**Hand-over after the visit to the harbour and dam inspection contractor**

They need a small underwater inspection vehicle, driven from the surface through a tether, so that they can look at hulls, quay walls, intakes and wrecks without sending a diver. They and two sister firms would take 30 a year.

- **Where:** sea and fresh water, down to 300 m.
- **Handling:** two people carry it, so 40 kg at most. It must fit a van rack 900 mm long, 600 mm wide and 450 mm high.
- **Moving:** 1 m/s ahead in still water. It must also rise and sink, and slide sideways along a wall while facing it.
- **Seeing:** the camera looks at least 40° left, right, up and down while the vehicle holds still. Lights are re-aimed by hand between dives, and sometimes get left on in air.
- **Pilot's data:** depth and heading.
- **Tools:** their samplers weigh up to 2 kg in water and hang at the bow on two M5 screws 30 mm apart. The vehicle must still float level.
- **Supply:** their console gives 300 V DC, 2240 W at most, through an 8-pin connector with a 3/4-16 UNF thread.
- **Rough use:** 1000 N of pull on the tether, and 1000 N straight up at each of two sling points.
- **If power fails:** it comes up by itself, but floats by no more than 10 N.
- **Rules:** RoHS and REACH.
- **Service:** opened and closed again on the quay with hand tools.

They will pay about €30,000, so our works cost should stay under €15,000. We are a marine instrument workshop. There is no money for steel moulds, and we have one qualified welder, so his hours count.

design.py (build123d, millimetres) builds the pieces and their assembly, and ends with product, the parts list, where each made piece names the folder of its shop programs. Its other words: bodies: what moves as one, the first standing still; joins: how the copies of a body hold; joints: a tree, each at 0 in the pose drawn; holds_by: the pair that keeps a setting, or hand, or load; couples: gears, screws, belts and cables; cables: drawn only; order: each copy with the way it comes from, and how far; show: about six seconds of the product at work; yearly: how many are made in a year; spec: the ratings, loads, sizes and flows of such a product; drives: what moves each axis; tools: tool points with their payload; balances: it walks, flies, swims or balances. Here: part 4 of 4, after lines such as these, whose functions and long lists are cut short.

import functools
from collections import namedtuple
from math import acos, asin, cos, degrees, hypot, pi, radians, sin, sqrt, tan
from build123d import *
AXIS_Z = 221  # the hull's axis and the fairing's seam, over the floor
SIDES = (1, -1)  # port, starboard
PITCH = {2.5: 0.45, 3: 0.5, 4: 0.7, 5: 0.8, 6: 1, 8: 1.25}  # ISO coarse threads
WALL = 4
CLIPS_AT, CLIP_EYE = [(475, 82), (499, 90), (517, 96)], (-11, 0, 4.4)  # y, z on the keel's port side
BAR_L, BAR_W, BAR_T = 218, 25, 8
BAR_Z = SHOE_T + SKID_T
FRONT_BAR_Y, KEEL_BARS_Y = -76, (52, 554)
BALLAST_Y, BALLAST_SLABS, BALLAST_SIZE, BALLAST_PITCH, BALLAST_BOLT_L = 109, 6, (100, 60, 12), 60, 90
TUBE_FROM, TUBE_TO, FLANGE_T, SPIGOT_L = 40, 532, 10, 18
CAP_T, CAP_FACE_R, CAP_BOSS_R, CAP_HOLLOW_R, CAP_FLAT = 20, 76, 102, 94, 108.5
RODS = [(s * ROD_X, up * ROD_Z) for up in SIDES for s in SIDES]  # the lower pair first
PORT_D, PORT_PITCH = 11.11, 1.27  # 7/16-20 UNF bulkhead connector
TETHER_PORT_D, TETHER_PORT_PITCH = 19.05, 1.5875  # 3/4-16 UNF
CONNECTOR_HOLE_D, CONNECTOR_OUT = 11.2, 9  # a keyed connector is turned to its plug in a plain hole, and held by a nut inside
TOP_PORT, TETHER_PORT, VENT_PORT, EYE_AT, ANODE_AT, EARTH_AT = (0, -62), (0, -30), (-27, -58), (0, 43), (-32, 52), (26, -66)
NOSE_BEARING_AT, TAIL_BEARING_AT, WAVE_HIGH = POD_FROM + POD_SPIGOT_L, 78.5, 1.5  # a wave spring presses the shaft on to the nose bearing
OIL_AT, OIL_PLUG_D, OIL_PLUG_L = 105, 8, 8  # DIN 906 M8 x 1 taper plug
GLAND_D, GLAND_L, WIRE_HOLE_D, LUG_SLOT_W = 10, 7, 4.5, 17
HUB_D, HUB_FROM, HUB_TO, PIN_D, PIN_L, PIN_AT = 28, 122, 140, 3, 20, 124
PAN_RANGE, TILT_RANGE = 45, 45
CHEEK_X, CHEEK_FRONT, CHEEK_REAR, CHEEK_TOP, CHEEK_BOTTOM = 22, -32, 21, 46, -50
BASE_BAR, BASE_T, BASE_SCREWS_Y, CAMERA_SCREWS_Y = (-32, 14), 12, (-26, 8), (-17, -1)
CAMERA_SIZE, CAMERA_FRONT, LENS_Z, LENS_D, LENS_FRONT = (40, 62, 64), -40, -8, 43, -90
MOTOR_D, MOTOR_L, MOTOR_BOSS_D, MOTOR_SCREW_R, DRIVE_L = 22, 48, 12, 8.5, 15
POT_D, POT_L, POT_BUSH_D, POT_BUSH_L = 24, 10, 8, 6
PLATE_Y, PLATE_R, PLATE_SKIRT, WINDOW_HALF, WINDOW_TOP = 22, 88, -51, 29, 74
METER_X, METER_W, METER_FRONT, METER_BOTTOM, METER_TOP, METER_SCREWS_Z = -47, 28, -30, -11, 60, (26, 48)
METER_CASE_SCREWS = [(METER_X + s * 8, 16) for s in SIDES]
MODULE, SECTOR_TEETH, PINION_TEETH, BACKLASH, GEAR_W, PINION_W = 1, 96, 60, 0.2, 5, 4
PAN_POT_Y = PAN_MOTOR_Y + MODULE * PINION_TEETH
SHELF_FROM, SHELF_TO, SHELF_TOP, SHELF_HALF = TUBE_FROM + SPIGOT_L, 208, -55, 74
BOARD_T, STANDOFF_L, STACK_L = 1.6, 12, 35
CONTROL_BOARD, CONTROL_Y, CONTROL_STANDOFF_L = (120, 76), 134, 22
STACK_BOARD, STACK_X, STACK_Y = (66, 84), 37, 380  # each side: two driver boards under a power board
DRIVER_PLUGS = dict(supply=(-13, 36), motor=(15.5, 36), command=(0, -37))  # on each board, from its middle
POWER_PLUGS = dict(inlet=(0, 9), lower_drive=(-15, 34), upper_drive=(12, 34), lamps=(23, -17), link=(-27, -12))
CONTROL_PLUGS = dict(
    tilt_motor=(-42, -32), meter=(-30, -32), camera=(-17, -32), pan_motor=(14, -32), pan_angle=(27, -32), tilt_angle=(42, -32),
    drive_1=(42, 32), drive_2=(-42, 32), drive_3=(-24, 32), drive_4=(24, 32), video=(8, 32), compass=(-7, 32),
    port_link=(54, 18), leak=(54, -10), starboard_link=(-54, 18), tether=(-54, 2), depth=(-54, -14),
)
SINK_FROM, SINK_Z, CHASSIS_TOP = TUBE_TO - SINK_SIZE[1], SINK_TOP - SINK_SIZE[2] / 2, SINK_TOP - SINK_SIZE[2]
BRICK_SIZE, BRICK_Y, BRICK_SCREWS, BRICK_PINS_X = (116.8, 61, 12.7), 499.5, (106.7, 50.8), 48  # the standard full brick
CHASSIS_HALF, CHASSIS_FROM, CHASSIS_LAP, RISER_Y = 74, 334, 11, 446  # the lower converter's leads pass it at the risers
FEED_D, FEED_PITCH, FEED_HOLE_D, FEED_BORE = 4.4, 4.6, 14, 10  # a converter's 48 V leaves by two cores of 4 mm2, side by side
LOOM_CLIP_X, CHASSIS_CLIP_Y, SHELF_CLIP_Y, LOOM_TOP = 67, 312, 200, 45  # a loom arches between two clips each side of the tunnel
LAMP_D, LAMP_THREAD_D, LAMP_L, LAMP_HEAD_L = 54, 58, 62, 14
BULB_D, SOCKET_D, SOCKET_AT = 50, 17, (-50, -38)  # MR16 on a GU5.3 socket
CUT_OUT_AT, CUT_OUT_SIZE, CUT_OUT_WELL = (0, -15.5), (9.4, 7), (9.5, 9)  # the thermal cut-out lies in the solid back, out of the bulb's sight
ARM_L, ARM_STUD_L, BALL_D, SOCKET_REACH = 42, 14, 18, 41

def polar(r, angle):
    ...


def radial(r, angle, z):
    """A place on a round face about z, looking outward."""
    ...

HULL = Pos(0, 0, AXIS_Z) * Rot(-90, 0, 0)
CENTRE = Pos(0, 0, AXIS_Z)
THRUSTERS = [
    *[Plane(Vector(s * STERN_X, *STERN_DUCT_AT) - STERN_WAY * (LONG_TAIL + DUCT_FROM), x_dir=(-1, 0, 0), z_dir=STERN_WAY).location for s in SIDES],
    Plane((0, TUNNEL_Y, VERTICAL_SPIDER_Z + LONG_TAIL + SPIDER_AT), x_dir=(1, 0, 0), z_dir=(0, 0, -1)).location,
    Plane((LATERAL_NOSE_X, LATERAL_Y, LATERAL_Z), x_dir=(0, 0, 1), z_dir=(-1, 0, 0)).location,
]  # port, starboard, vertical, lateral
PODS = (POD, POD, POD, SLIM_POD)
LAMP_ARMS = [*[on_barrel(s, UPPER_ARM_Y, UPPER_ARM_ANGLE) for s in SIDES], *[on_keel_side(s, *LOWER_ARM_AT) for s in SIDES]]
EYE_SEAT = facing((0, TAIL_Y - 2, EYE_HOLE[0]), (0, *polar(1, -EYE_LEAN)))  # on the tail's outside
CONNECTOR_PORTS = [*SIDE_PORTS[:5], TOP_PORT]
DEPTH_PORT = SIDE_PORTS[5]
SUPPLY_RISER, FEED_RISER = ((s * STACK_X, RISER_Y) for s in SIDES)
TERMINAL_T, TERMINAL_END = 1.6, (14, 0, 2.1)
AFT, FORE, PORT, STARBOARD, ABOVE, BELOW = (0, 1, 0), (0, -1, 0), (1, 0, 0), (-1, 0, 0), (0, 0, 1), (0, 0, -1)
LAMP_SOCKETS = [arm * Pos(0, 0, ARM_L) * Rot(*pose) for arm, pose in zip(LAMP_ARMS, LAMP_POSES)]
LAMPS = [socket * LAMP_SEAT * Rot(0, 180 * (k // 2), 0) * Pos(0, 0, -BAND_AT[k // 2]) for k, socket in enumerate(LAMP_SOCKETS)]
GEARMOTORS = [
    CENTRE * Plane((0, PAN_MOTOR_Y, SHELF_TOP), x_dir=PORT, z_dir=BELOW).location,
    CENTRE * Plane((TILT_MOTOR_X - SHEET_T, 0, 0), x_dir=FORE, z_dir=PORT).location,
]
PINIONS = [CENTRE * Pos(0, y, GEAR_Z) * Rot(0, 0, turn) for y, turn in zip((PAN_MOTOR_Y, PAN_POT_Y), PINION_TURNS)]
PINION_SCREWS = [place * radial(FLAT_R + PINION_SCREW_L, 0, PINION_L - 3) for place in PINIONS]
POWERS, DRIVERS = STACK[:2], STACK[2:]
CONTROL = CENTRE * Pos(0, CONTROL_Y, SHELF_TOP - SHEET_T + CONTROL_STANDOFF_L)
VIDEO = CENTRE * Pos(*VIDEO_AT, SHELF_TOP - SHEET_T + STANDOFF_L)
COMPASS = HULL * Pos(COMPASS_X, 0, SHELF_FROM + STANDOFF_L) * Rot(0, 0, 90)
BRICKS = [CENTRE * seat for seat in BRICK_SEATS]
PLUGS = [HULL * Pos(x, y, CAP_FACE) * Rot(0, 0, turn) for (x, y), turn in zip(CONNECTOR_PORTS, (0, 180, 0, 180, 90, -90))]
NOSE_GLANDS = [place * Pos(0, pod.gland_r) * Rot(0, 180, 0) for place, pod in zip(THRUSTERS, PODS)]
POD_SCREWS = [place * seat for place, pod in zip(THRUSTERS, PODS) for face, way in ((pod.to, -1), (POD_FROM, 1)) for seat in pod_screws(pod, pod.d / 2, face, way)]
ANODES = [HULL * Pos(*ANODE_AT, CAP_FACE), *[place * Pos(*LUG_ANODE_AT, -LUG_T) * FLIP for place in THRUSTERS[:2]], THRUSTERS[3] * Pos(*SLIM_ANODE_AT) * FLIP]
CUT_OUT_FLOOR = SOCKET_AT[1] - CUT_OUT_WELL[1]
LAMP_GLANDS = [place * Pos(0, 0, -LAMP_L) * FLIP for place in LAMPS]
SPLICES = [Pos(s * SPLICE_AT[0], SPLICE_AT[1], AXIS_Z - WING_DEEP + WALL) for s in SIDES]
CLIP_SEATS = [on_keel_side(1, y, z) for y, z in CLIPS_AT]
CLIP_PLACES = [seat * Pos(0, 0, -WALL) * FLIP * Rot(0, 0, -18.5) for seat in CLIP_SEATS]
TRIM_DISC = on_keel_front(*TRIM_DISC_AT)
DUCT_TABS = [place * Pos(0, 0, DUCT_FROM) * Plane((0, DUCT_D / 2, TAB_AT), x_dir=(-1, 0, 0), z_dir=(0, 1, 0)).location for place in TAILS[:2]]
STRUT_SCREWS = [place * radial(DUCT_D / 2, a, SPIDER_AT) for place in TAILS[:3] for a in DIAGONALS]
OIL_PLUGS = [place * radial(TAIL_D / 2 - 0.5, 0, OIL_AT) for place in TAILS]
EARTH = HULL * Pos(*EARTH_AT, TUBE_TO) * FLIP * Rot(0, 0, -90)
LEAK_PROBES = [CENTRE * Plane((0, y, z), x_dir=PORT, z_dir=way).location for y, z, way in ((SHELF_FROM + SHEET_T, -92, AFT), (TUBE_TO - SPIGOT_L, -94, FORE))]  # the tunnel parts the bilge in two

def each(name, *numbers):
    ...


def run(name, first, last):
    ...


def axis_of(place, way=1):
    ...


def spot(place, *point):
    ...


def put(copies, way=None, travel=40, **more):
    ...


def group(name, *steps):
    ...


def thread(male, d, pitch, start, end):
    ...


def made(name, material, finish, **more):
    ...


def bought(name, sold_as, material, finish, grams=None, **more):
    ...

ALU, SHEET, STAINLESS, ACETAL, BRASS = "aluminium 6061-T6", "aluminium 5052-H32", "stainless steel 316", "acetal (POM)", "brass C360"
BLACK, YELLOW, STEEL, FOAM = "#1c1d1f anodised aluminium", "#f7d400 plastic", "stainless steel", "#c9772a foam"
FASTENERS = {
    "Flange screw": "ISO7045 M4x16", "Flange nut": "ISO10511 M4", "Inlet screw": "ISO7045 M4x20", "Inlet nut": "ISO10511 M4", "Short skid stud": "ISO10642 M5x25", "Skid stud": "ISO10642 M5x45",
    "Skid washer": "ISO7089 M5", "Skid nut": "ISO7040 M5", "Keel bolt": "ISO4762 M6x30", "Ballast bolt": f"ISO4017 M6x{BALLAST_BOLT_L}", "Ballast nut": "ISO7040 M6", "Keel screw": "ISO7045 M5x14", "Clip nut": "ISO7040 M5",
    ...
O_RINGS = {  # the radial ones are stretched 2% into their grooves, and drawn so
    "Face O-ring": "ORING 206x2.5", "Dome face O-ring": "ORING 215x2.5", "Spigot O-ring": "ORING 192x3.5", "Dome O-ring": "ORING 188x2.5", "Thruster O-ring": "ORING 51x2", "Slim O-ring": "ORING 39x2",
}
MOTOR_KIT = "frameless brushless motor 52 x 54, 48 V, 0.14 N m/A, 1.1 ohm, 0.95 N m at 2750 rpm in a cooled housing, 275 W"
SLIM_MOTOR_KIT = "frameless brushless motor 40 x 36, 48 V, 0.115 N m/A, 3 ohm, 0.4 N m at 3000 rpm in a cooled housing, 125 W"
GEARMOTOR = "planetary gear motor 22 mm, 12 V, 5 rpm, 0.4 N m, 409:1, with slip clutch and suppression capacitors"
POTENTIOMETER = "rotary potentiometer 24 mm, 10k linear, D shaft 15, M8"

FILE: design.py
BALL_ARM = "ball-and-socket lamp arm 18 mm with M10 base and strap foot, friction joint 1.2 N m"
LENS = "C-mount lens 4.8 mm f/1.8"
PORT_THREAD = [thread(True, PORT_D, PORT_PITCH, 0, 1 - CAP_T)]
GLAND_THREAD = [thread(True, GLAND_D, 1, 0, -GLAND_L)]
RING_THREAD = [thread(False, LAMP_THREAD_D, 1, -10, -1)]

PIECES = {
    **made("Upper fairing", "ASA", YELLOW), **made("Lower fairing", "ASA", YELLOW), **made("Inlet ring", ACETAL, "black plastic"), **made("Tether ring", ALU, BLACK),
    **made("Hump float", "foam", FOAM), **made("Aft hump float", "foam", FOAM), **made("Wing float", "foam", FOAM), **made("Tail float", "foam", FOAM), **made("Keel float", "foam", FOAM), **made("Waist float", "foam", FOAM),  # rigid polyurethane foam of 0.25 g/cm3, rated to 300 m
    **made("Skid", SHEET, BLACK), **made("Skid shoe", "rubber CR", "black rubber"), **made("Front crossbar", STAINLESS, "#1c1d1f paint"), **made("Keel crossbar", ALU, BLACK), **made("Saddle", ACETAL, "black plastic"),
    **made("Pressure tube", ALU, BLACK), **made("Tunnel", ALU, BLACK), **made("Thruster lug", ALU, BLACK), **made("Lifting lug", ALU, BLACK), **made("Rear cap", ALU, BLACK),
    **made("Ballast tray", SHEET, BLACK), **made("Hatch frame", SHEET, BLACK), **made("Nut strip", SHEET, BLACK),
    **made("Front ring", ALU, BLACK, threads=[thread(False, 6, PITCH[6], (x, y, TUBE_FROM), (x, y, TUBE_FROM - FLANGE_T)) for x, y in RODS]),
    **made("Dome", "acrylic", "clear"), **made("Dome ring", ALU, BLACK), **made("Dome clip", SHEET, BLACK),
    **made("Thruster housing", ALU, BLACK), **made("Nose cap", ALU, BLACK), **made("Tail cone", ALU, BLACK), **made("Slim housing", ALU, BLACK), **made("Slim nose cap", ALU, BLACK), **made("Short tail cone", ALU, BLACK),
    **made("Thruster shaft", STAINLESS, STEEL), **made("Short thruster shaft", STAINLESS, STEEL), **made("Strut spider", ALU, BLACK), **made("Stern duct", ACETAL, "#2e3032 plastic"), **made("Duct tab", STAINLESS, STEEL),
    **made("Lateral cradle", "PA12", "black plastic"), **made("Right-hand propeller", "PA12", "black plastic"), **made("Left-hand propeller", "PA12", "black plastic"), **made("Lateral propeller", "PA12", "black plastic"),
    **made("Shelf bracket", SHEET, BLACK), **made("Bow shelf", SHEET, BLACK), **made("Pan arm", ALU, BLACK), **made("Pan spindle", "stainless steel 303", STEEL), **made("Pan sector", ALU, BLACK), **made("Pan pinion", ACETAL, "black plastic"),
    **made("Pan plate", SHEET, "#4f7385 anodised aluminium"), **made("Tilt block", ACETAL, "#e9e6d8 plastic"), **made("Potentiometer bracket", SHEET, "aluminium"), **made("Tilt motor bracket", SHEET, BLACK),
    **made("Cheek", SHEET, "#0a72b8 anodised aluminium"), **made("Camera base", ALU, BLACK), **made("Cheek bar", ALU, BLACK), **made("Tilt hub", BRASS, "brass"), **made("Tilt shaft", BRASS, "brass"),
    **made("Scale card", "acrylic", "#efe6df plastic"), **made("Plate cover", SHEET, BLACK), **made("Compass plate", SHEET, BLACK), **made("Chassis", SHEET, "aluminium"), **made("Heat sink", ALU, "aluminium"),
    **made("Driver board", "FR4", "green"), **made("Power board", "FR4", "green"), **made("Control board", "FR4", "green"),
    **made("Lamp body", ALU, BLACK, threads=[thread(True, LAMP_THREAD_D, 1, -LAMP_HEAD_L, -1.2)]), **made("Lamp bezel", ALU, BLACK, threads=RING_THREAD), **made("Globe ring", ALU, BLACK, threads=RING_THREAD),
    **made("Port thruster pad", ALU, BLACK), **made("Starboard thruster pad", ALU, BLACK), **made("Lifting socket", ALU, BLACK),
    **made("Ballast weight", STAINLESS, "dark grey paint"), **made("Trim weight", STAINLESS, "#55524f paint"), **made("Trim disc", STAINLESS, "dark grey paint"),
    **{name: {"bought": size, "material": STAINLESS, "finish": STEEL} for name, size in FASTENERS.items()},
    **{name: {"bought": size, "material": "rubber NBR", "finish": "black rubber"} for name, size in O_RINGS.items()},
    **{f"{use} bearing {side} ring": {"bought": size} for use, size in (("Thruster", "BEARING 608"), ("Pan", "BEARING 698")) for side in ("inner", "outer")},

    **bought("Bore circlip", "bore circlip DIN 472 22 x 1, groove 23 x 1.1, stainless", "stainless spring steel 301", STEEL, 1, flexible=True),
    **bought("Shaft circlip", "shaft circlip DIN 471 8 x 0.8, groove 7.6 x 0.9, stainless", "stainless spring steel 301", STEEL, 0.2, flexible=True),
    **bought("Wave spring", "wave spring washer for bearing 608, 21.6 x 16.3 x 0.3, 2 nested turns, 80 N at 1.5 mm, stainless", "stainless spring steel 301", STEEL, 0.8, flexible=True),
    **bought("Large washer", "large washer ISO 7093 M6, 6.4 x 18 x 1.6, stainless A4", STAINLESS, STEEL, 2.8),
    **bought("Keel spring washer", "spring lock washer DIN 127 B M6, stainless A4", STAINLESS, STEEL, 0.9), **bought("Earth spring washer", "spring lock washer DIN 127 B M4, stainless A4", STAINLESS, STEEL, 0.2),
    **bought("Earth terminal", "bare ring terminal 2.5 mm2, M4", "copper", "tin", 1.2),
    **bought("Oil plug", "taper screw plug DIN906 M8x1, stainless A4", STAINLESS, STEEL, 2.4, threads=[thread(True, OIL_PLUG_D, 1, 0, -OIL_PLUG_L)]),
    # the room between the two seals is filled with oil, which is not drawn
    **bought("Inner shaft seal", "rotary shaft seal 8 x 16 x 7 for 40 bar, nbr case, filled ptfe lip", "rubber NBR", "black rubber", 2.5),
    **bought("Outer shaft seal", "rotary shaft seal 8 x 22 x 7 for 40 bar, nbr case, filled ptfe lip, stainless spring", "rubber NBR", "black rubber", 5),
    **bought("Thruster stator", MOTOR_KIT, "steel and copper", "copper", 450), **bought("Thruster rotor", MOTOR_KIT, "steel and magnets", "steel", 210),
    **bought("Slim stator", SLIM_MOTOR_KIT, "steel and copper", "copper", 170), **bought("Slim rotor", SLIM_MOTOR_KIT, "steel and magnets", "steel", 66),
    **bought("Penetrator", "cable penetrator M10 x 1 with O-ring, 300 m", STAINLESS, "black rubber", 18, threads=GLAND_THREAD),
    **bought("Elbow penetrator", "right-angle cable penetrator M10 x 1 with O-ring, 300 m", STAINLESS, "black rubber", 22, threads=GLAND_THREAD),
    **bought("Bulkhead connector", "wet-mate bulkhead connector 7/16-20 with O-ring, long shank, 3 pins, 20 A", STAINLESS, STEEL, 44, threads=[thread(True, PORT_D, PORT_PITCH, 0, -CAP_T - CONNECTOR_OUT)]),
    **bought("Connector nut", "jam nut 7/16-20, stainless", STAINLESS, STEEL, 8, threads=[thread(False, PORT_D, PORT_PITCH, 0, 6.4)]),
    **bought("Cable plug", "wet-mate right-angle plug, keyed, 3 pins, 20 A", "rubber CR", "black rubber", 20),
    **bought("Tether connector", "wet-mate bulkhead connector 3/4-16 with O-ring, 8 pins, 600 V, 10 A", STAINLESS, STEEL, 105, threads=[thread(True, TETHER_PORT_D, TETHER_PORT_PITCH, 0, 1 - CAP_T)]),
    **bought("Depth transducer", "pressure sensor 40 bar, 0.5 to 4.5 V, 7/16-20 with O-ring", STAINLESS, STEEL, 48, threads=PORT_THREAD),
    **bought("Vacuum plug", "vacuum test vent plug 7/16-20 with O-rings", STAINLESS, STEEL, 28, threads=PORT_THREAD),
    **bought("Tether eye", "swivelling eye bolt M8 x 10, 150 kg every way, stainless A4", STAINLESS, STEEL, 57, threads=[thread(True, 8, PITCH[8], 0, -10)]),
    **bought("Hull anode", "zinc disc anode 26 x 10", "zinc", "zinc", 35), **bought("Small anode", "zinc disc anode 15 x 6", "zinc", "zinc", 7),
    **bought("Trim screw", "slotted pan head screw ISO 1580 M5 x 14, stainless A4", STAINLESS, STEEL, 3.2, threads=[thread(True, 5, PITCH[5], 0, -14)]),
    **bought("Cable clip", "nylon P-clip for 6 mm cable", "PA6", "black plastic", 1), **bought("Lamp lead grommet", "moulded Y splice with grommet, 22 mm", "rubber CR", "dark grey rubber", 9),
    **bought("Grommet", "open grommet for a 9 mm hole in 3 mm sheet, bore 6", "rubber EPDM", "black rubber", 0.4), **bought("Feed grommet", "open grommet for a 14 mm hole in 3 mm sheet, bore 10", "rubber EPDM", "black rubber", 0.8),
    **bought("Camera", "colour CCD video camera, C mount, 12 V 3 W", "aluminium", "black paint", 230, threads=[
        *[thread(False, 4, PITCH[4], (0, y, CHEEK_BOTTOM + BASE_T), (0, y, CHEEK_BOTTOM + BASE_T + 8)) for y in CAMERA_SCREWS_Y],
        thread(False, 25.4, 0.794, (0, CAMERA_FRONT - 8, LENS_Z), (0, CAMERA_FRONT - 2, LENS_Z))]),
    **bought("Lens barrel", LENS, "aluminium", "aluminium", 85, threads=[thread(True, 25.4, 0.794, 0, -4)]), **bought("Lens glass", LENS, "glass", "black", 10),
    **bought("Camera gearmotor", GEARMOTOR, "steel", "steel", 78, threads=[thread(False, 2.5, PITCH[2.5], (s * MOTOR_SCREW_R, 0, 0), (s * MOTOR_SCREW_R, 0, -5)) for s in SIDES]),
    **bought("Camera gearmotor shaft", GEARMOTOR, "stainless steel 303", STEEL, 4),
    **bought("Potentiometer", POTENTIOMETER, "zinc steel", "zinc steel", 20, threads=[thread(True, POT_BUSH_D, 0.75, 1, POT_BUSH_L)]), **bought("Potentiometer shaft", POTENTIOMETER, "brass", "brass", 4),
    **bought("Potentiometer nut", "panel nut M8 x 0.75", "brass", "nickel", 1.5, threads=[thread(False, POT_BUSH_D, 0.75, 0, 2.5)]),
    **bought("Tilt bush", "flanged plain bush 6 x 8 x 8, flange 12, plastic", "filled pa6 with solid lubricant", "dark grey plastic", 0.4),
    **bought("Depth meter", "edgewise moving-coil panel meter, 5 V, 1 mA", "ABS", "black plastic", 55, threads=[
        *[thread(False, 3, PITCH[3], (METER_X, PLATE_Y, z), (METER_X, PLATE_Y - 8, z)) for z in METER_SCREWS_Z],
        *[thread(False, 2.5, PITCH[2.5], (x, y, METER_TOP), (x, y, METER_TOP - 8)) for x, y in METER_CASE_SCREWS]]),
    **bought("Power converter", "isolated DC-DC full-brick converter, 300 V in, 48 V 1200 W out, 94%, with input fuse and thermal cut-out", "aluminium", "dark grey plastic", 230),
    **bought("Compass", "three-axis compass module, 5 V, I2C", "FR4", "red plastic", 4), **bought("Video line driver", "twisted-pair video line driver module, 12 V", "FR4", "green plastic", 4),
    **bought("Leak probe", "leak sensor probe with sponge tip", "FR4", "blue plastic", 1), **bought("Desiccant", "silica gel sachet 8 g, self-adhesive", "paper", "white", 8),
    **bought("Stacking standoff", "stacking spacer M3 x 35 with 6 mm stud, aluminium", "aluminium", "aluminium", 2.4, threads=[thread(True, 3, PITCH[3], 0, -6), thread(False, 3, PITCH[3], STACK_L, STACK_L - 7)]),
    **bought("Lamp arm", BALL_ARM, ACETAL, "#b4b4b0 plastic", 20, threads=[thread(True, 10, 1.5, 0, -ARM_STUD_L)]), **bought("Lamp arm socket", BALL_ARM, ACETAL, "#b4b4b0 plastic", 7),
    **bought("Band clamp", "worm-drive hose clip 50 to 70 mm, stainless A4", STAINLESS, STEEL, 22, flexible=True),
    **bought("Lamp O-ring", "ORING 53x1.5", "rubber FKM", "black rubber"), **bought("Glass gasket", "flat gasket 46 x 56 x 1, FKM", "rubber FKM", "black rubber", 1.5),
    **bought("Lamp socket", "ceramic lamp holder GU5.3, set in high-temperature cement", "ceramic", "white ceramic", 7),
    **bought("Thermal cut-out", "bimetal thermal cut-out, insulated button 9.4 x 7, opens at 60 C, closes again at 45 C, 48 V DC 6 A", "steel", "nickel", 2),
    **bought("Reflector bulb", "halogen reflector lamp MR16 GU5.3, 24 V 100 W", "glass", "chrome", 26), **bought("Capsule bulb", "halogen capsule lamp G5.3, 24 V 100 W", "glass", "clear", 12),
    **bought("Lamp glass", "toughened borosilicate sight glass 56.5 x 10", "glass", "clear", 56), **bought("Lamp globe", "toughened borosilicate lamp globe 44 mm with ground flange, smoked", "glass", "#4a2e26 glass", 72),
}

THRUSTER_NAMES = ("port propeller", "starboard propeller", "vertical propeller", "lateral propeller")
PROPELLERS = ("Left-hand propeller-1", "Right-hand propeller-1", "Right-hand propeller-2", "Lateral propeller-1")
HOUSINGS, NOSE_CAPS, TAIL_CONES, SHAFTS, STATORS, ROTORS, GLANDS = (
    [*run(name, 1, 3), f"{lateral}-1"] for name, lateral in (
        ("Thruster housing", "Slim housing"), ("Nose cap", "Slim nose cap"), ("Tail cone", "Short tail cone"), ("Thruster shaft", "Short thruster shaft"),
        ("Thruster stator", "Slim stator"), ("Thruster rotor", "Slim rotor"), ("Penetrator", "Elbow penetrator"),
    )
)
POD_O_RINGS = [*run("Thruster O-ring", 1, 6), *run("Slim O-ring", 1, 2)]
LAMP_NAMES = ("port lamp", "starboard lamp", "port globe lamp", "starboard globe lamp")
LAMP_PIECES = ("Lamp body", "Lamp socket", "Thermal cut-out", "Lamp O-ring", "Glass gasket", "Small anode", "Small anode screw", "Band clamp", "Lamp arm socket")
LAMP_AIMS = [  # each lamp is aimed with its neighbour swung aside
    {"range": {"tilt": [-30, 30], "lean": [-42, 18], "turn": [-30, 30]}, "after": {"port globe lamp.lean": -42}},
    {"range": {"tilt": [-30, 30], "lean": [-30, 30], "turn": [-30, 30]}, "after": {"starboard globe lamp.tilt": 30}},
    {"range": {"tilt": [-42, 18], "lean": [-45, 15], "turn": [-30, 30]}, "after": {"port lamp.tilt": -30}},
    {"range": {"tilt": [-30, 30], "lean": [-48, 12], "turn": [-48, 12]}, "after": {"starboard lamp.tilt": -30}},
]


def lamp_fronts(k):
    """The bulb, glass and ring of lamp k."""
    return [f"{name}-{k}" for name in ("Reflector bulb", "Lamp glass", "Lamp bezel")] if k < 3 else [f"{name}-{k - 2}" for name in ("Capsule bulb", "Lamp globe", "Globe ring")]


def thruster_steps(k):
    """Builds the power unit of thruster k."""
    place, extra = THRUSTERS[k - 1], PODS[k - 1].tail
    out, back = axis_of(place), axis_of(place, -1)
    bearing = lambda n: [f"Thruster bearing inner ring-{n}", f"Thruster bearing outer ring-{n}"]
    screws = lambda first: [put(f"Pod screw, thread lock-{n + 1}", axis_of(POD_SCREWS[n]), 12) for n in range(first, first + 4)]
    return [
        group(f"shaft {k}", put(SHAFTS[k - 1]), put(ROTORS[k - 1], back, 65), put(bearing(2 * k - 1), out, 80), put(bearing(2 * k), back, 12)),
        group(f"field {k}", put(HOUSINGS[k - 1]), put(STATORS[k - 1], out, 80)),
        group(f"nose {k}", put(NOSE_CAPS[k - 1]), put(POD_O_RINGS[2 * k - 1], out, 20), put(GLANDS[k - 1], back, 15)),
        group(
            f"thruster {k}", put(TAIL_CONES[k - 1]), put(POD_O_RINGS[2 * k - 2], back, 20), put(f"Wave spring-{k}", back, 20 + extra), put(f"@shaft {k}", back, 85 + extra),
            put(f"Inner shaft seal-{k}", out, 60), put(f"Outer shaft seal-{k}", out, 45), put(f"Bore circlip-{k}", out, 40), put(f"Oil plug-{k}", axis_of(OIL_PLUGS[k - 1]), 16),
            put(f"@field {k}", back, 95), *screws(8 * k - 8), put(f"@nose {k}", back, 35), *screws(8 * k - 4),
        ),
    ]


def propeller_steps(k):
    out = axis_of(THRUSTERS[k - 1])
    return [put(f"Drive pin-{k}", axis_of(THRUSTERS[k - 1] * radial(0, 0, 0)), 25), put(PROPELLERS[k - 1], out, 35), put(f"Propeller washer-{k}", out, 15), put(f"Propeller nut-{k}", out, 15)]


def strut_screw_steps(k):
    return [put(f"Strut screw, thread lock-{n + 1}", axis_of(STRUT_SCREWS[n]), 45) for n in range(4 * k - 4, 4 * k)]


def stern_steps(k):
    out = axis_of(THRUSTERS[k - 1])
    tab = axis_of(DUCT_TABS[k - 1])
    return group(
        f"stern drive {k}", put(f"@thruster {k}"), put(f"Strut spider-{k}", out, 70), *propeller_steps(k), put(f"Stern duct-{k}", out, 70), *strut_screw_steps(k),
        put(f"Duct tab-{k}", tab, 10), put(f"Tab screw-{k}", tab, 15), put(f"Tab nut-{k}", path=[axis_of(DUCT_TABS[k - 1], -8), axis_of(THRUSTERS[k - 1], 50)]), put(f"Duct screw-{k}", tab, 10),
    )


def lamp_steps(k):
    out, back, (bulb, glass, ring) = axis_of(LAMPS[k - 1]), axis_of(LAMPS[k - 1], -1), lamp_fronts(k)
    return group(
        f"lamp {k}", put(f"Lamp body-{k}"), put(f"Penetrator-{k + 3}", back, 15), put(f"Lamp socket-{k}", out, 55), put(f"Thermal cut-out-{k}", out, 50), put(bulb, out, 50),
        put(f"Lamp O-ring-{k}", out, 35), put(glass, out, 35), put(f"Glass gasket-{k}", out, 60), put(ring, out, 60), put(f"Small anode-{k}", back, 25), put(f"Small anode screw-{k}", back, 30),
    )


def anode_steps(k):
    out = axis_of(ANODES[k - 1])
    return [put(f"Hull anode-{k}", out, 25), put(f"Anode screw-{k}", out, 35)]


HOOD_FLOATS = [*run("Hump float", 1, 2), *run("Aft hump float", 1, 2), *run("Wing float", 1, 2), *run("Tail float", 1, 2)]
KEEL_FLOATS, FLOOR_PLATES = ["Keel float-1", *run("Waist float", 1, 2)], ["Hatch frame-1", *run("Nut strip", 1, 2)]
ORDER = [
    *[step for k in (1, 2, 3, 4) for step in thruster_steps(k)], stern_steps(1), stern_steps(2), *[lamp_steps(k) for k in (1, 2, 3, 4)],
    group("vertical drive", put("@thruster 3"), put("Strut spider-3", BELOW, 70), *propeller_steps(3)),
    group(
        "cradle", put("Camera base-1"), put("Camera-1", ABOVE), put(run("Camera screw", 1, 2), BELOW, 20), put("Cheek-1", PORT), put(run("Cheek screw", 1, 2), PORT, 12), put("Cheek bar-1", ABOVE, 15), put("Cheek screw-3", PORT, 12),
        put("Cheek-2", STARBOARD), put(run("Cheek screw", 4, 6), STARBOARD, 12), put(each("Stop pin", 2, 3), PORT, 10), put("Tilt hub-1", PORT, 20), put(run("Hub screw, thread lock", 1, 2), PORT, 20),
        put("Tilt hub-2", STARBOARD, 15), put(run("Hub screw, thread lock", 3, 4), STARBOARD, 15), put(["Lens barrel-1", "Lens glass-1"], FORE, 10),
    ),
    group("tilt bearing", put("Tilt block-1"), put("Tilt bush-1", STARBOARD, 10)),
    group("tilt sensor", put("Potentiometer bracket-1"), put(["Potentiometer-2", "Potentiometer shaft-2"], PORT, 35), put("Potentiometer nut-2", STARBOARD, 15)),
    group("tilt drive", put("Tilt motor bracket-1"), put(["Camera gearmotor-2", "Camera gearmotor shaft-2"], STARBOARD, 35), put(run("Gearmotor screw", 3, 4), PORT, 15)),
    group(
        "tilt axle", put("@cradle"), put("@tilt bearing", PORT, 10), put("Tilt shaft-1", PORT, 40), put("Set screw, thread lock-1", FORE, 60), put("@tilt sensor", PORT, 12), put("Set screw, thread lock-3", FORE, 60),
        put("@tilt drive", STARBOARD, 15), put("Set screw, thread lock-2", FORE, 60),
    ),
    group("pan pivot", put("Pan sector-1"), put("Pan spindle-1", BELOW, 12)),
    group(
        "gimbal", put("Pan arm-1"), put(["Pan bearing inner ring-2", "Pan bearing outer ring-2"], ABOVE, 15), put(["Pan bearing inner ring-1", "Pan bearing outer ring-1"], ABOVE, 10), put("Stop pin-1", ABOVE, 15),
        put("@pan pivot", ABOVE, 20), put("Shaft circlip-1", BELOW, 6), put("Pan plate-1", ABOVE, 10), put(run("Grommet", 1, 3), AFT, 10), put("Plate cover-1", FORE, 10), put(run("Cover screw", 1, 2), FORE, 10),
        put(run("Foot screw, thread lock", 1, 2), ABOVE, 160),
        put("@tilt axle", FORE, 60), put([*run("Plate screw", 1, 2), *run("Angle screw, thread lock", 1, 4)], AFT, 40), put("Depth meter-1", FORE, 120), put(run("Plate screw", 3, 4), AFT, 40), put("Scale card-1", FORE, 70),
        put(run("Meter screw", 1, 2), ABOVE, 35),
    ),
    group(
        "shelf", put("Bow shelf-1"), put([*run("Standoff", 9, 10), *run("Long standoff", 1, 4)], BELOW, 30), put(["Camera gearmotor-1", "Camera gearmotor shaft-1"], ABOVE), put(run("Gearmotor screw", 1, 2), BELOW, 50),
        put(["Potentiometer-1", "Potentiometer shaft-1"], ABOVE), put("Potentiometer nut-1", BELOW, 50), put("Pan pinion-1", BELOW, 20), put("Pinion screw, locking patch-1", axis_of(PINION_SCREWS[0]), 80),
        put("Pan pinion-2", BELOW, 40), put("Pinion screw, locking patch-2", PORT, 80), put(["Desiccant-1", "Video line driver-1"], ABOVE, 55), put("Control board-1", ABOVE), put(run("Board screw", 9, 14), ABOVE, 50),
        put(run("Loom screw", 3, 4), BELOW, 20), put(run("Cable clip", 6, 7), ABOVE, 55), put(run("Clip nut", 6, 7), ABOVE, 55),
    ),
    group("compass", put("Compass plate-1"), put(run("Standoff", 11, 12), FORE, 15), put("Compass-1", AFT, 10), put(run("Board screw", 15, 16), AFT, 10)),
    group(
        "bow", put("Front ring-1"), put(["Dome face O-ring-1", "Dome O-ring-1"], FORE, 15), put(["Face O-ring-1", "Spigot O-ring-1"], AFT, 25), put("Shelf bracket-1", AFT, 20), put("@compass", AFT), put(run("Bracket screw", 1, 6), AFT, 50),
        put("@gimbal", FORE, 70), put(run("Arm screw", 1, 2), AFT, 50), put("Leak probe-1", AFT), put("@shelf", AFT, 60), put(run("Shelf screw", 1, 4), ABOVE, 70), put(run("Shelf nut", 1, 4), BELOW, 50),
        put("Dome-1", FORE, 110), put("Dome ring-1", FORE, 120), put(run("Dome clip", 1, 4), FORE, 110), put(run("Dome screw", 1, 8), FORE, 130),
    ),
    group(
        "chassis", put("Chassis-1"), put([*run("Standoff", 1, 8), "Grommet-4", "Feed grommet-1", *run("Loom screw", 1, 2)], BELOW, 20), put(run("Cable clip", 4, 5), ABOVE, 20), put(run("Clip nut", 4, 5), ABOVE, 20),
        put(each("Driver board", 3, 4), ABOVE, 10), put(run("Stacking standoff", 9, 16), ABOVE, 10), put(each("Driver board", 1, 2), ABOVE, 10), put(run("Stacking standoff", 1, 8), ABOVE, 10),
        put(run("Power board", 1, 2), ABOVE, 10), put(run("Board screw", 1, 8), ABOVE),
    ),
    group("converters", put("Heat sink-1"), put("Power converter-1", ABOVE), put(run("Converter screw", 1, 4), ABOVE), put("Power converter-2", BELOW), put(run("Converter screw", 5, 8), BELOW)),
    group(
        "stern", put("Rear cap-1"), put([*run("Bulkhead connector", 1, 6), "Tether connector-1", "Depth transducer-1", "Vacuum plug-1", "Tether eye-1", "Hull anode-1"], AFT), put("Anode screw-1", AFT, 50),
        put(run("Connector nut", 1, 6), FORE, 25), put(["Face O-ring-2", "Spigot O-ring-2"], FORE, 25), put("Earth terminal-1", FORE, 25), put("Earth spring washer-1", FORE, 25), put("Earth screw-1", FORE, 30),
        put("Leak probe-2", FORE, 10), put("@converters", FORE, 25), put(run("Sink screw", 1, 4), FORE, 90), put("@chassis", FORE, 25), put(run("Chassis screw", 1, 4), BELOW, 80),
    ),
    group(  # the stern goes in first; its two looms are drawn forward past the tunnel, and are clipped and plugged in while the bow still stands out
        "hull", put("Pressure tube-1"), put("Tunnel-1", ABOVE, 280), put("Port thruster pad-1", PORT, 20), put("Starboard thruster pad-1", STARBOARD, 20), put(["Lifting lug-1", "Lifting socket-1"], ABOVE, 20),
        put("Thruster lug-1", PORT, 20), put(run("Lug screw, thread lock", 1, 4), PORT, 25), put("Thruster lug-2", STARBOARD, 20), put(run("Lug screw, thread lock", 5, 8), STARBOARD, 25),
        *anode_steps(2), *anode_steps(3), put("@vertical drive", BELOW, 240), *strut_screw_steps(3),
        put("Saddle-1", BELOW, 80), put("@stern", AFT, 235), put("@bow", FORE, 175), put("Saddle-2", AFT, 50), put([*run("Lower tie rod", 1, 2), *run("Upper tie rod", 1, 2)], AFT, 570),
        put(run("Large washer", 3, 4), AFT, 50), put(run("Tie rod nut", 1, 4), AFT, 50),
    ),
    group(
        "keel", put("Lower fairing-1"), put("Tether ring-1", axis_of(EYE_SEAT), 20), put("Lateral cradle-1", path=[[30, 0, 0], [0, 0, 220]]), put(run("Cradle screw", 1, 4), BELOW, 20), put("@thruster 4", PORT, 380),
        put("Collar washer-1", BELOW, 10), put("Collar screw, locking patch-1", BELOW), *propeller_steps(4), *anode_steps(4), put(FLOOR_PLATES, ABOVE, 210),
        put("Trim disc-1", path=[[0, 10, 0], [0, 0, 180]]), put("Trim screw-1", axis_of(TRIM_DISC), 20), put(run("Keel screw", 1, 3), axis_of(CLIP_SEATS[0]), 20),
        put(run("Cable clip", 1, 3), path=[axis_of(CLIP_SEATS[0], -15), [0, 0, 160]]), put(run("Clip nut", 1, 3), path=[axis_of(CLIP_SEATS[0], -15), [0, 0, 160]]), put(run("Lamp lead grommet", 1, 2), BELOW, 20), put(KEEL_FLOATS, ABOVE, 210),
        *[step for k, place in enumerate(LAMP_ARMS, 1) for step in (put([f"Lamp arm-{k}", f"Lamp arm socket-{k}"], axis_of(place), 20), put(f"Lamp arm nut-{k}", path=[axis_of(place, -15), [0, 0, 170]]))],
    ),
    group(
        "ballast", put("Ballast tray-1"), put(run("Ballast bolt", 1, 2), BELOW, 95), *[put(copy, ABOVE, 95) for copy in run("Ballast weight", 1, BALLAST_SLABS)],
        put(run("Large washer", 1, 2), ABOVE, 25), put(run("Ballast nut", 1, 2), ABOVE, 25),
    ),
    group("port skid", put("Skid-1"), put(["Short skid stud-1", *each("Skid stud", 2, 4)], BELOW, 50), put("Skid shoe-1", BELOW, 80)),
    group("starboard skid", put("Skid-2"), put(each("Skid stud", 1, 3, 5), BELOW, 50), put("Skid shoe-2", BELOW, 80)),
    group("sledge", put("@port skid"), put(["Front crossbar-1", *run("Keel crossbar", 1, 2)], ABOVE, 70), put("@starboard skid", BELOW, 80), put("Trim weight-1", ABOVE, 60), put(run("Skid washer", 1, 6), ABOVE, 60), put([*run("Skid nut", 1, 6), "Blanking screw-1"], ABOVE, 60)),
    group(
        "hood", put("Upper fairing-1"), put("Inlet ring-1", ABOVE), put(run("Inlet screw", 1, 4), ABOVE), put(run("Inlet nut", 1, 4), BELOW, 160), put(HOOD_FLOATS, BELOW, 160)
    ),
    put("@keel"), put("@hull", ABOVE, 220), put("@sledge", BELOW, 80), put(run("Keel spring washer", 1, 4), BELOW, 20), put(run("Keel bolt", 1, 4), BELOW),
    *[step for k in (1, 2) for step in (put(f"@stern drive {k}", axis_of(THRUSTERS[k - 1]), 300), put(run("Nose screw, thread lock", 4 * k - 3, 4 * k), axis_of(THRUSTERS[k - 1], -1), 27))],
    *[step for k in (3, 4, 1, 2) for step in (put(f"@lamp {k}", axis_of(LAMP_SOCKETS[k - 1]), 160), put(f"Band clamp-{k}", in_place="threaded"))],
    *[put(f"Cable plug-{k}", path=[[0, 12, 0], [0, 0, 150]]) for k in (5, 3, 4, 1, 2, 6)],
    put("@hood", ABOVE, 160), put(run("Flange screw", 1, 14), ABOVE, 180), put(each("Flange nut", 1, 8), path=[[0, 0, -10], [0, -130, 0]]),
    put([*run("Flange nut", 2, 7), *run("Flange nut", 9, 14)], BELOW, 230),
    put("@ballast", BELOW, 115), put(run("Tray screw", 1, 4), BELOW, 20), put(run("Large washer", 5, 8), BELOW, 10), put(run("Stern ballast bolt", 1, 4), BELOW, 25),
]


def lead(d, finish, *way):
    """Straight runs between points, bent round each corner. A name gives the body of the points after it; between two bodies the lead hangs free."""
    body, points = "frame", []
    for item in way:
        if isinstance(item, str):
            body = item
        else:
            points.append((body, Vector(item)))
    runs = [(b - a).normalized() for (_, a), (_, b) in zip(points, points[1:])]
    stations, r = [(*points[0], runs[0])], LEAD_BEND * d
    for (body, corner), a, b in zip(points[1:], runs, runs[1:]):
        half = radians(a.get_angle(b)) / 2
        reach = max(r * tan(half), 1)
        if body != FREE:
            middle = [(body, corner + (b - a).normalized() * r * (1 / cos(half) - 1), (a + b).normalized())] if half > 0.3 else []
            stations += [(body, corner - a * reach, a), *middle, (body, corner + b * reach, b)]
    stations.append((*points[-1], runs[-1]))
    return {"d": d, "finish": finish, "through": [[body, [round(v, 2) for v in at], [round(v, 3) for v in along]] for body, at, along in stations]}


def in_hull(*points):
    """Points whose heights count from the hull's axis."""
    return [(x, y, AXIS_Z + z) for x, y, z in points]


def out_of(place, start, length, way=ABOVE):
    return [spot(place, *start), spot(place, *(Vector(start) + Vector(way) * length))]


def top_plug(board, at, rise):
    """Down into an upright plug on a board."""
    return out_of(board, (*at, BOARD_T + 1), rise)[::-1]


def edge_plug(board, at, length):
    """Out of a plug that lies at a board's fore or aft edge."""
    return out_of(board, (*at, BOARD_T + 3), length, AFT if at[1] > 0 else FORE)


def cap_plug(k, length):
    return out_of(PLUGS[k], (22, 0, 26), length, PORT)[::-1]


def cap_pins(port, length):
    return out_of(HULL, (*port, TUBE_TO - CONNECTOR_OUT), length, BELOW)[::-1]


def brick_pins(k, end, d, length, aside=0):
    """Forward from the input (-1) or output (1) pins of a converter, lying on its back."""
    return out_of(BRICKS[k], (end * BRICK_PINS_X + aside, 0, BRICK_SIZE[2] + d / 2), length, FORE)


def feed(k, pole):
    """The plus (1) or minus (-1) core from a converter up to the XT60 inlet of its power board."""
    beside, (x, y) = pole * FEED_PITCH / 2, POWER_PLUGS["inlet"]
    riser = [(STACK_X + beside, 459, 74)] if k == 0 else [(FEED_RISER[0] + beside, RISER_Y, z) for z in (-75, 74)]
    return [*brick_pins(k, 1, FEED_D, (40, 22)[k], SIDES[k] * beside), *in_hull(*riser), *top_plug(POWERS[k], (x + pole * XT60_PITCH / 2, y), 41)]


def lamp_wires(place):
    """PTFE-covered, from the penetrator under the socket: one wire straight to the socket, the other by way of the thermal cut-out."""
    (x, y), top, floor = CUT_OUT_AT, CUT_OUT_FLOOR + CUT_OUT_SIZE[1], GLAND_L - LAMP_L
    under = lambda s: [(s * 1.5, 0, floor), (s * 4, 0, floor + 2.5), (s * 10.8, 0.5, floor + 2.5)]
    wires = (
        [*under(-1), (-10.8, 0.5, -44), (-9, 0, SOCKET_AT[1] - 1)],
        [*under(1), (10.8, 0.5, -31), (x + 2.5, y - 2, -31), (x + 2.5, y - 2, top)],
        [(x + 2.5, y + 2, top), (x + 2.5, y + 2, -34), (9.4, -1.7, -34), (8.9, -1.7, SOCKET_AT[1] - 3)],
    )
    return [[spot(place, *point) for point in wire] for wire in wires]


def motor_wire(place, pod, n):
    """From the penetrator through the nose cap, and half a turn round the bearing's boss to the stator's winding."""
    r, z = pod.gland_r + 1.45 * n, NOSE_BEARING_AT + 4
    turn = [(*polar(r + 0.6, 90 + a), z + a / 55) for a in range(30, 181, 30)]
    return [spot(place, *point) for point in ((0, r, GLAND_L), (0, r, z), *turn)]


def control_plug(name, rise=24, pin=0):
    x, y = CONTROL_PLUGS[name]
    return top_plug(CONTROL, (x + pin, y), rise)


def over_the_plate(side, *start, name, spread=0):
    """From a part on the pan frame up the back of the plate, and from near the pan axis in a loop down to the control board."""
    x, y = CONTROL_PLUGS[name]
    beside = lambda *points: in_hull(*[(px + spread, py + spread, pz + spread) for px, py, pz in points])
    return [
        "pan frame", *beside(*start, (side * 36, 35, 66), (side * 8, 35, 76), (side * 8, 47, 76)), FREE, *beside((side * 8, 130, 76), (x, CONTROL_Y + y + 30, 10)),
        "frame", *beside((x, CONTROL_Y + y, -8), (x, CONTROL_Y + y, -32)),
    ]


def loom(side, n, joins_at, plug):
    """Lead n of the five in a loom: through the chassis's clip, in an arch beside the tunnel, through the shelf's clip and down to its plug. The arch lets the bow stand 170 out."""
    across, up = polar(1.9, 72 * n)
    x, aft, fore = side * (LOOM_CLIP_X - CLIP_EYE[0] + across), CHASSIS_TOP + CLIP_EYE[2] + up, SHELF_TOP + CLIP_EYE[2] + up
    rise, fall, out, over = CHASSIS_CLIP_Y - 16 + up, SHELF_CLIP_Y + 16 - up, SHELF_CLIP_Y - 16 + up, AXIS_Z - 14 + 2.5 * n
    arch = in_hull((x, joins_at, aft), (x, rise, aft), (x, rise, LOOM_TOP + up), (x, fall, LOOM_TOP + up), (x, fall, fore), (x, out, fore))
    return [*arch, (x, out, over), (*plug[:2], over), plug]


LEAD_BEND, FREE, BLACK_LEAD, LOOM_LEAD, XT60_PITCH = 3.6, "free", "black rubber", 2.2, 7.2
TETHER_Z, PINS_Y = -TETHER_PORT[1], TUBE_TO + 1
SOCKETS = {name: control_plug(name)[1] for name in CONTROL_PLUGS}
LAMP_LEADS = [(10, [FREE, (171, 190, 110)]), (45, [FREE, (-185, 190, 100)]), (20, [FREE, (140, 225, 125)]), (20, [FREE, (-170, 145, 170), (-185, 150, 130)])]
CLIP_WAY = [spot(place, CLIP_EYE[0], along, CLIP_EYE[2]) for place, along in zip(CLIP_PLACES[::2], (-17, 10))]

# Supply: the surface console (isolating transformer, insulation monitor, breaker and a latching stop button that cuts the tether) gives 300 V DC, 8 A, at the tether connector: 1660 W rated, 2240 W at most.
# The tether's earth core ends on a screw of its own in the rear cap. The tether, which is plugged in and tied off at the eye, is not drawn, nor is the sling with its eye bolt
# 48 V, 2 x 25 A: a converter and a power board on each side. Each feeds two driver boards (15 A blade fuses), two lamps in series (4.2 A, 7.5 A blade fuse) and the control board (0.3 A, 1 A fuse): 2 x 8 + 5 + 0.3 = 21.3 A at most, with cold lamps.
# The converter's current limit guards its two cores of 4 mm2, which lose 3 W a metre each at 25 A and run some 20 K over the air in the hull.
# The red links that bring 48 V to the control board end in latching JST VH plugs, the 12 V leads in JST XH, and 5 V and data in JST PH: no plug fits a socket of another voltage.
# Thrusters, 6.8 A rated (the lateral one 3.5 A): driver boards 1 to 4 (sensorless three-phase bridges that a comparator holds to 8 A, and the lateral one to 5 A) through the bulkhead connectors; port stern, starboard stern, lateral, vertical.
# Lamps: a chopper on each power board holds the cold filaments to 5 A, and dims them. The water keeps them some 15 K over itself; in air, a thermal cut-out in each lamp's circuit opens at 60 C, within 3 minutes.
# 12 V, 1 A, made on the control board: camera, video line driver, and the bridges of the pan and tilt gearmotors (0.3 A at stall).
# 5 V, 0.1 A, made on the control board: controller, both potentiometers, depth transducer, compass, two leak probes in parallel, depth meter, and the RS-485 line to the console.
# Each drawn lead is a cable with all the cores of its plug, except the single wires at the converters' outputs, motors, lamps and gimbal
# The drivers' enable lines are pulled low, and the controller drops them 0.5 s after the last command. No axis has a brake or a fan.
CABLES = [
    *[
        cable for k, s in enumerate(SIDES) for cable in (
            lead(6, BLACK_LEAD, *out_of(NOSE_GLANDS[k], (0, 0, 20), 26), *in_hull((s * 111.5, 283, 30), (s * 112.5, 546, 32)), *cap_plug(k, 24)),
            lead(6, BLACK_LEAD, *out_of(SPLICES[k], (0, 7, 7), 25, AFT), *in_hull((s * 124, 277, -32), (s * 117, 278, 22), (s * 116, 365, 21)), *cap_plug(k + 2, 41)),
            lead(4, "red plastic", *edge_plug(DRIVERS[k + 2], DRIVER_PLUGS["supply"], 32), *in_hull((s * STACK_X + DRIVER_PLUGS["supply"][0], 448, 68)), *top_plug(POWERS[k], POWER_PLUGS["lower_drive"], 35)),
            lead(4, "red plastic", *edge_plug(DRIVERS[k], DRIVER_PLUGS["supply"], 22), *in_hull((s * STACK_X, 442, 62)), *top_plug(POWERS[k], POWER_PLUGS["upper_drive"], 29)),
            lead(4, "blue plastic", *edge_plug(DRIVERS[k], DRIVER_PLUGS["motor"], 24), *cap_pins(CONNECTOR_PORTS[k], 40)),
            lead(3, "yellow plastic", *top_plug(POWERS[k], POWER_PLUGS["lamps"], 34)[::-1], *in_hull(*[(-56, 368, 67)] * k, (s * 62, 440, 60)), *cap_pins(CONNECTOR_PORTS[k + 2], 30)),
            lead(LOOM_LEAD, "red plastic", *top_plug(POWERS[k], POWER_PLUGS["link"], 22)[::-1], *in_hull((s * 78, 352, 50)), *loom(s, 0, 352, SOCKETS[("port_link", "starboard_link")[k]])),
        )
    ],
    lead(3.5, "orange plastic", *in_hull((-5, PINS_Y, TETHER_Z - 3), (-5, 510, TETHER_Z - 3), (-25, 455, 12)), *brick_pins(0, -1, 3.5, 42)[::-1]),
    lead(3.5, "orange plastic", *in_hull((5, PINS_Y, TETHER_Z - 3), (5, 490, TETHER_Z - 3), (STACK_X, RISER_Y, 15), (STACK_X, RISER_Y, -72)), *brick_pins(1, -1, 3.5, 22)[::-1]),
    *[lead(FEED_D, colour, *feed(k, pole)) for k in (0, 1) for pole, colour in ((1, "red plastic"), (-1, "black plastic"))],
    lead(6, BLACK_LEAD, *out_of(NOSE_GLANDS[2], (0, 0, 20), 76), *in_hull((0, 440, 131), (15, 472, 128), (15, 502, 128), (0, 540, 131)), *cap_plug(5, 47)),
    lead(6, BLACK_LEAD, *out_of(NOSE_GLANDS[3], (0, 22, 10), 11, AFT), *CLIP_WAY, (73, 544, 107), (71, 577, 113), *cap_plug(4, 63)),
    *[
        lead(5, BLACK_LEAD, name, *out_of(LAMP_GLANDS[k], (0, 0, 20), length), *way, "frame", *out_of(SPLICES[k % 2], (3 if k in (0, 3) else -3, 0, -WALL - 10), 20, BELOW)[::-1])
        for k, (name, (length, way)) in enumerate(zip(LAMP_NAMES, LAMP_LEADS))
    ],
    lead(4, "blue plastic", *edge_plug(DRIVERS[2], DRIVER_PLUGS["motor"], 24), *in_hull((44, 444, -4)), *cap_pins(CONNECTOR_PORTS[4], 40)),
    lead(4, "blue plastic", *edge_plug(DRIVERS[3], DRIVER_PLUGS["motor"], 24), *in_hull((0, 446, 10)), *cap_pins(TOP_PORT, 50)),
    *[
        lead(LOOM_LEAD, "grey plastic", *edge_plug(DRIVERS[k], DRIVER_PLUGS["command"], 13), *loom(s, n, 330, SOCKETS[name]))
        for k, (s, n, name) in enumerate(((1, 1, "drive_1"), (-1, 1, "drive_2"), (1, 2, "drive_4"), (-1, 2, "drive_3")))
    ],
    *[lead(1.4, colour, *motor_wire(place, pod, n)) for place, pod in zip(THRUSTERS, PODS) for n, colour in ((-1, "red plastic"), (0, "white plastic"), (1, "black plastic"))],

    lead(2.5, "green-yellow plastic", *in_hull((4, PINS_Y, TETHER_Z + 6), (4, 514, TETHER_Z + 6), (EARTH_AT[0], 514, TETHER_Z + 2)), *out_of(EARTH, TERMINAL_END, 13, PORT)[::-1]),  # protective earth
    lead(LOOM_LEAD, "purple plastic", *in_hull((-4, PINS_Y, TETHER_Z + 6), (-4, 505, TETHER_Z + 6), (-40, 480, 50), (-78, 450, 30)), *loom(-1, 3, 410, SOCKETS["tether"])),
    lead(LOOM_LEAD, "white plastic", *in_hull((0, PINS_Y, TETHER_Z + 1), (0, 500, TETHER_Z + 1), (40, 480, 50), (78, 450, 30)), *loom(1, 3, 410, spot(VIDEO, 0, 6, BOARD_T + 3))),
    lead(LOOM_LEAD, "grey plastic", *out_of(HULL, (*DEPTH_PORT, PINS_Y), 30, BELOW), *in_hull((-78, 460, -6)), *loom(-1, 4, 425, SOCKETS["depth"])),
    lead(LOOM_LEAD, "grey plastic", *out_of(LEAK_PROBES[1], (0, 0, 3), 20), *in_hull((66, 430, -70), (80, 400, -54)), *loom(1, 4, 375, SOCKETS["leak"])),
    lead(2.5, "grey plastic", *out_of(VIDEO, (0, -6, BOARD_T + 3), 28), *control_plug("video", 20)),
    lead(2.5, "grey plastic", *out_of(COMPASS, (0, 0, BOARD_T + 3), 25), *control_plug("compass", 36)),
    lead(2, "grey plastic", *out_of(LEAK_PROBES[0], (0, 0, 3), 20), *in_hull((48, 216, -78), (48, 216, -24), (47, 140, -17)), *control_plug("leak", 16)),
    *[
        lead(1.5, colour, *out_of(GEARMOTORS[0], (3 * n, 0, -MOTOR_L), 11, BELOW), *control_plug("pan_motor", 37, n))
        for n, colour in ((1, "red plastic"), (-1, "black plastic"))
    ],
    lead(2.5, "grey plastic", *in_hull((0, PAN_POT_Y - 18, -51), (0, 110, -51), (27, 82, -48), (27, 82, -14)), *control_plug("pan_angle", 20)),
    *[
        lead(1.2, colour, *over_the_plate(1, (78 - n, 5 * n, -18 - n), (78, 4 * n - 4, -34), (62, 12, -36), (62, 35, -36), name="tilt_angle", spread=n))
        for n, colour in ((-1, "red plastic"), (0, "white plastic"), (1, "black plastic"))
    ],
    *[
        lead(1.2, colour, *over_the_plate(-1, (-82, -n, -MOTOR_D / 2 - n), (-80, -4 - 2 * n, -34), (-62, 10, -36), (-62, 36, -36), name="tilt_motor", spread=n))
        for n, colour in ((0, "red plastic"), (1.6, "black plastic"))
    ],
    *[lead(1.2, colour, *over_the_plate(-1, (METER_X + x, PLATE_Y - 4 - n, 40), (METER_X + x, 37, 40), name="meter", spread=n)) for x, n, colour in ((3.5, -2, "white plastic"), (2, -3.5, "black plastic"))],
    *[lead(1.2, "white plastic", name, *wire) for name, place in zip(LAMP_NAMES, LAMPS) for wire in lamp_wires(place)],
    lead(3, "black plastic", "camera", *in_hull((0, CAMERA_FRONT + CAMERA_SIZE[1], 0)), FREE, *in_hull((0, 70, 40), (-17, 120, 60)), "frame", *control_plug("camera", 24)),
]

product = {
    "name": "Underwater inspection ROV",
    "yearly": 30,
    "pieces": PIECES,
    "bodies": {
        "frame": ["Pressure tube-1"],
        "pan frame": [
            "Pan plate-1", "Pan sector-1", "Pan spindle-1", "Shaft circlip-1", "Tilt block-1", "Tilt bush-1", "Potentiometer bracket-1", "Tilt motor bracket-1", "Depth meter-1", "Scale card-1",
            "Camera gearmotor-2", "Potentiometer-2", "Potentiometer nut-2", *run("Pan bearing inner ring", 1, 2), *run("Foot screw, thread lock", 1, 2), *run("Plate screw", 1, 4), *run("Angle screw, thread lock", 1, 4),
            *run("Gearmotor screw", 3, 4), *run("Grommet", 1, 3), "Plate cover-1", *run("Cover screw", 1, 2), *run("Meter screw", 1, 2),
        ],
        "camera": [
            "Camera-1", "Lens barrel-1", "Lens glass-1", "Camera base-1", "Cheek bar-1", "Tilt shaft-1", "Camera gearmotor shaft-2", "Potentiometer shaft-2", *run("Cheek", 1, 2), *run("Tilt hub", 1, 2),
            *run("Cheek screw", 1, 6), *run("Hub screw, thread lock", 1, 4), *run("Camera screw", 1, 2), *run("Set screw, thread lock", 1, 3), *run("Stop pin", 2, 3),
        ],
        "pan pinion": ["Pan pinion-1", "Camera gearmotor shaft-1", "Pinion screw, locking patch-1"],
        "pan sensor": ["Pan pinion-2", "Potentiometer shaft-1", "Pinion screw, locking patch-2"],
        **{
            name: [propeller, SHAFTS[k - 1], ROTORS[k - 1], *[f"{piece}-{k}" for piece in ("Drive pin", "Propeller washer", "Propeller nut")], *run("Thruster bearing inner ring", 2 * k - 1, 2 * k)]
            for k, (name, propeller) in enumerate(zip(THRUSTER_NAMES, PROPELLERS), 1)
        },
        **{name: [*lamp_fronts(k), f"Penetrator-{k + 3}", *[f"{piece}-{k}" for piece in LAMP_PIECES]] for k, name in enumerate(LAMP_NAMES, 1)},
    },
    "joins": [
        *[["Pressure tube-1", copy, "weld"] for copy in ("Tunnel-1", "Port thruster pad-1", "Starboard thruster pad-1", "Lifting lug-1", "Lifting socket-1")],  # TIG, 4643 wire; the tunnel's two seams are bevelled by hand and welded right through
        *[[f"Skid shoe-{k}", f"Skid-{k}", "glue"] for k in (1, 2)],
        *[[copy, "Upper fairing-1", "glue"] for copy in HOOD_FLOATS], *[[copy, "Lower fairing-1", "glue"] for copy in (*KEEL_FLOATS[1:], *FLOOR_PLATES)], *[["Keel float-1", copy, "glue"] for copy in FLOOR_PLATES[1:]],
        *[[copy, "Lower fairing-1", "snap"] for copy in run("Lamp lead grommet", 1, 2)],
        ["Tether ring-1", "Lower fairing-1", "glue"],
        *[[f"Cable plug-{k}", f"Bulkhead connector-{k}", "press"] for k in range(1, 7)],  # the rubber plug is pushed over the pins' sleeves, and pulls off by hand
        *[
            join for k in (1, 2, 3, 4) for join in (
                [STATORS[k - 1], HOUSINGS[k - 1], "glue"], [ROTORS[k - 1], SHAFTS[k - 1], "glue"], [f"Drive pin-{k}", SHAFTS[k - 1], "press"],
                [f"Inner shaft seal-{k}", TAIL_CONES[k - 1], "press"], [f"Outer shaft seal-{k}", TAIL_CONES[k - 1], "press"],
                [f"Thruster bearing inner ring-{2 * k - 1}", SHAFTS[k - 1], "press"], [f"Thruster bearing inner ring-{2 * k}", SHAFTS[k - 1], "press"],
                [f"Lamp socket-{k}", f"Lamp body-{k}", "glue"], [f"Band clamp-{k}", f"Lamp body-{k}", "clamp"], [f"Band clamp-{k}", f"Lamp arm socket-{k}", "clamp"],
                [f"Thermal cut-out-{k}", f"Lamp body-{k}", "glue"],  # in heat-conducting epoxy
                [lamp_fronts(k)[0], f"Lamp socket-{k}", "press"],  # the holder's springs grip the bulb's pins
            )
        ],
        ["Pan spindle-1", "Pan sector-1", "press"], ["Stop pin-1", "Pan arm-1", "press"], ["Tilt bush-1", "Tilt block-1", "press"], ["Scale card-1", "Depth meter-1", "glue"],
        *[[copy, "Cheek-1", "press"] for copy in run("Stop pin", 2, 3)],
        *[[copy, "Pan arm-1", "press"] for copy in run("Pan bearing outer ring", 1, 2)],
        *[[copy, "Chassis-1", "press"] for copy in run("Standoff", 1, 8)], *[[copy, "Compass plate-1", "press"] for copy in run("Standoff", 11, 12)],
        *[[copy, "Pan plate-1", "snap"] for copy in run("Grommet", 1, 3)], *[[copy, "Chassis-1", "snap"] for copy in ("Grommet-4", "Feed grommet-1")],
        *[[copy, "Bow shelf-1", "press"] for copy in (*run("Standoff", 9, 10), *run("Long standoff", 1, 4))],
        ["Leak probe-1", "Shelf bracket-1", "glue"], ["Leak probe-2", "Rear cap-1", "glue"], ["Desiccant-1", "Bow shelf-1", "glue"],
    ],
    "joints": [
        {"name": "pan", "type": "hinge", "on": "frame", "moves": "pan frame", "at": spot(CENTRE, 0, 0, 0), "axis": ABOVE, "range": [-PAN_RANGE, PAN_RANGE]},
        {"name": "tilt", "type": "hinge", "on": "pan frame", "moves": "camera", "at": spot(CENTRE, 0, 0, 0), "axis": PORT, "range": [-TILT_RANGE, TILT_RANGE]},
        *[{"name": name, "type": "hinge", "on": "frame", "moves": name, "at": spot(place, 0, 0, 0), "axis": ABOVE} for name, place in zip(("pan pinion", "pan sensor"), PINIONS)],
        *[{"name": name, "type": "hinge", "on": "frame", "moves": name, "at": spot(place, 0, 0, HUB_FROM), "axis": axis_of(place)} for name, place in zip(THRUSTER_NAMES, THRUSTERS)],
        *[
            {"name": name, "type": "ball", "on": "frame", "moves": name, "at": spot(place, 0, 0, ARM_L), "axis": axis_of(place), **aim, "holds_by": [f"Lamp arm-{k}", f"Lamp arm socket-{k}"]}
            for k, (name, place, aim) in enumerate(zip(LAMP_NAMES, LAMP_ARMS, LAMP_AIMS), 1)
        ],
    ],
    "couples": [
        {"follows": "pan pinion", "drive": "pan", "ratio": -SECTOR_TEETH / PINION_TEETH, "between": ["Pan pinion-1", "Pan sector-1"]},
        {"follows": "pan sensor", "drive": "pan pinion", "ratio": -1, "between": ["Pan pinion-2", "Pan pinion-1"]},
    ],
    "drives": [
        {"joint": "pan", "by": ["Camera gearmotor-1", "Camera gearmotor shaft-1"], "rated": 0.55, "peak": 0.9, "speed": 18, "brake": False},
        {"joint": "tilt", "by": ["Camera gearmotor-2", "Camera gearmotor shaft-2"], "rated": 0.4, "peak": 0.6, "speed": 30, "brake": False},
        *[
            {"joint": name, "by": [stator, rotor], "rated": rated, "peak": peak, "speed": 18000, "brake": False}
            for name, stator, rotor, (rated, peak) in zip(THRUSTER_NAMES, STATORS, ROTORS, (*[(0.95, 1.12)] * 3, (0.4, 0.57)))
        ],
    ],
    "tools": [{"on": "Lens barrel-1", "at": spot(CENTRE, 0, LENS_FRONT, LENS_Z), "payload_kg": 0}, {"on": "Front crossbar-1", "at": [0, FRONT_BAR_Y, BAR_Z + BAR_T], "payload_kg": 2}],
    "balances": True,  # it swims
    "cables": CABLES,
    "order": ORDER,
    "show": [
        {"light": True, "seconds": 0.5},
        {"move": {"vertical propeller": 1080, "tilt": 40}, "seconds": 1.5},
        {"move": {"port propeller": 1440, "starboard propeller": -1440, "pan": 40, "tilt": 0}, "seconds": 1.5},
        {"move": {"port propeller": 2880, "starboard propeller": 0, "lateral propeller": 1440, "pan": -40, "tilt": -35}, "seconds": 2},
        {"move": {"vertical propeller": 0, "pan": 0, "tilt": 0}, "seconds": 1},
    ],
    "spec": {
        "size": [520, 817, 387], "grams": 32000,
        "depth_m": 300, "volts": 300, "watts": 2240, "ip": 68, "use": "underwater, sea water",
        "loads": [{"on": "Tether eye-1", "newtons": 1000, "way": AFT}, *[{"on": copy, "newtons": 1000, "way": ABOVE} for copy in ("Lifting lug-1", "Lifting socket-1")]],  # hauled by the tether, or lifted in its sling, with a snatch
    },
}
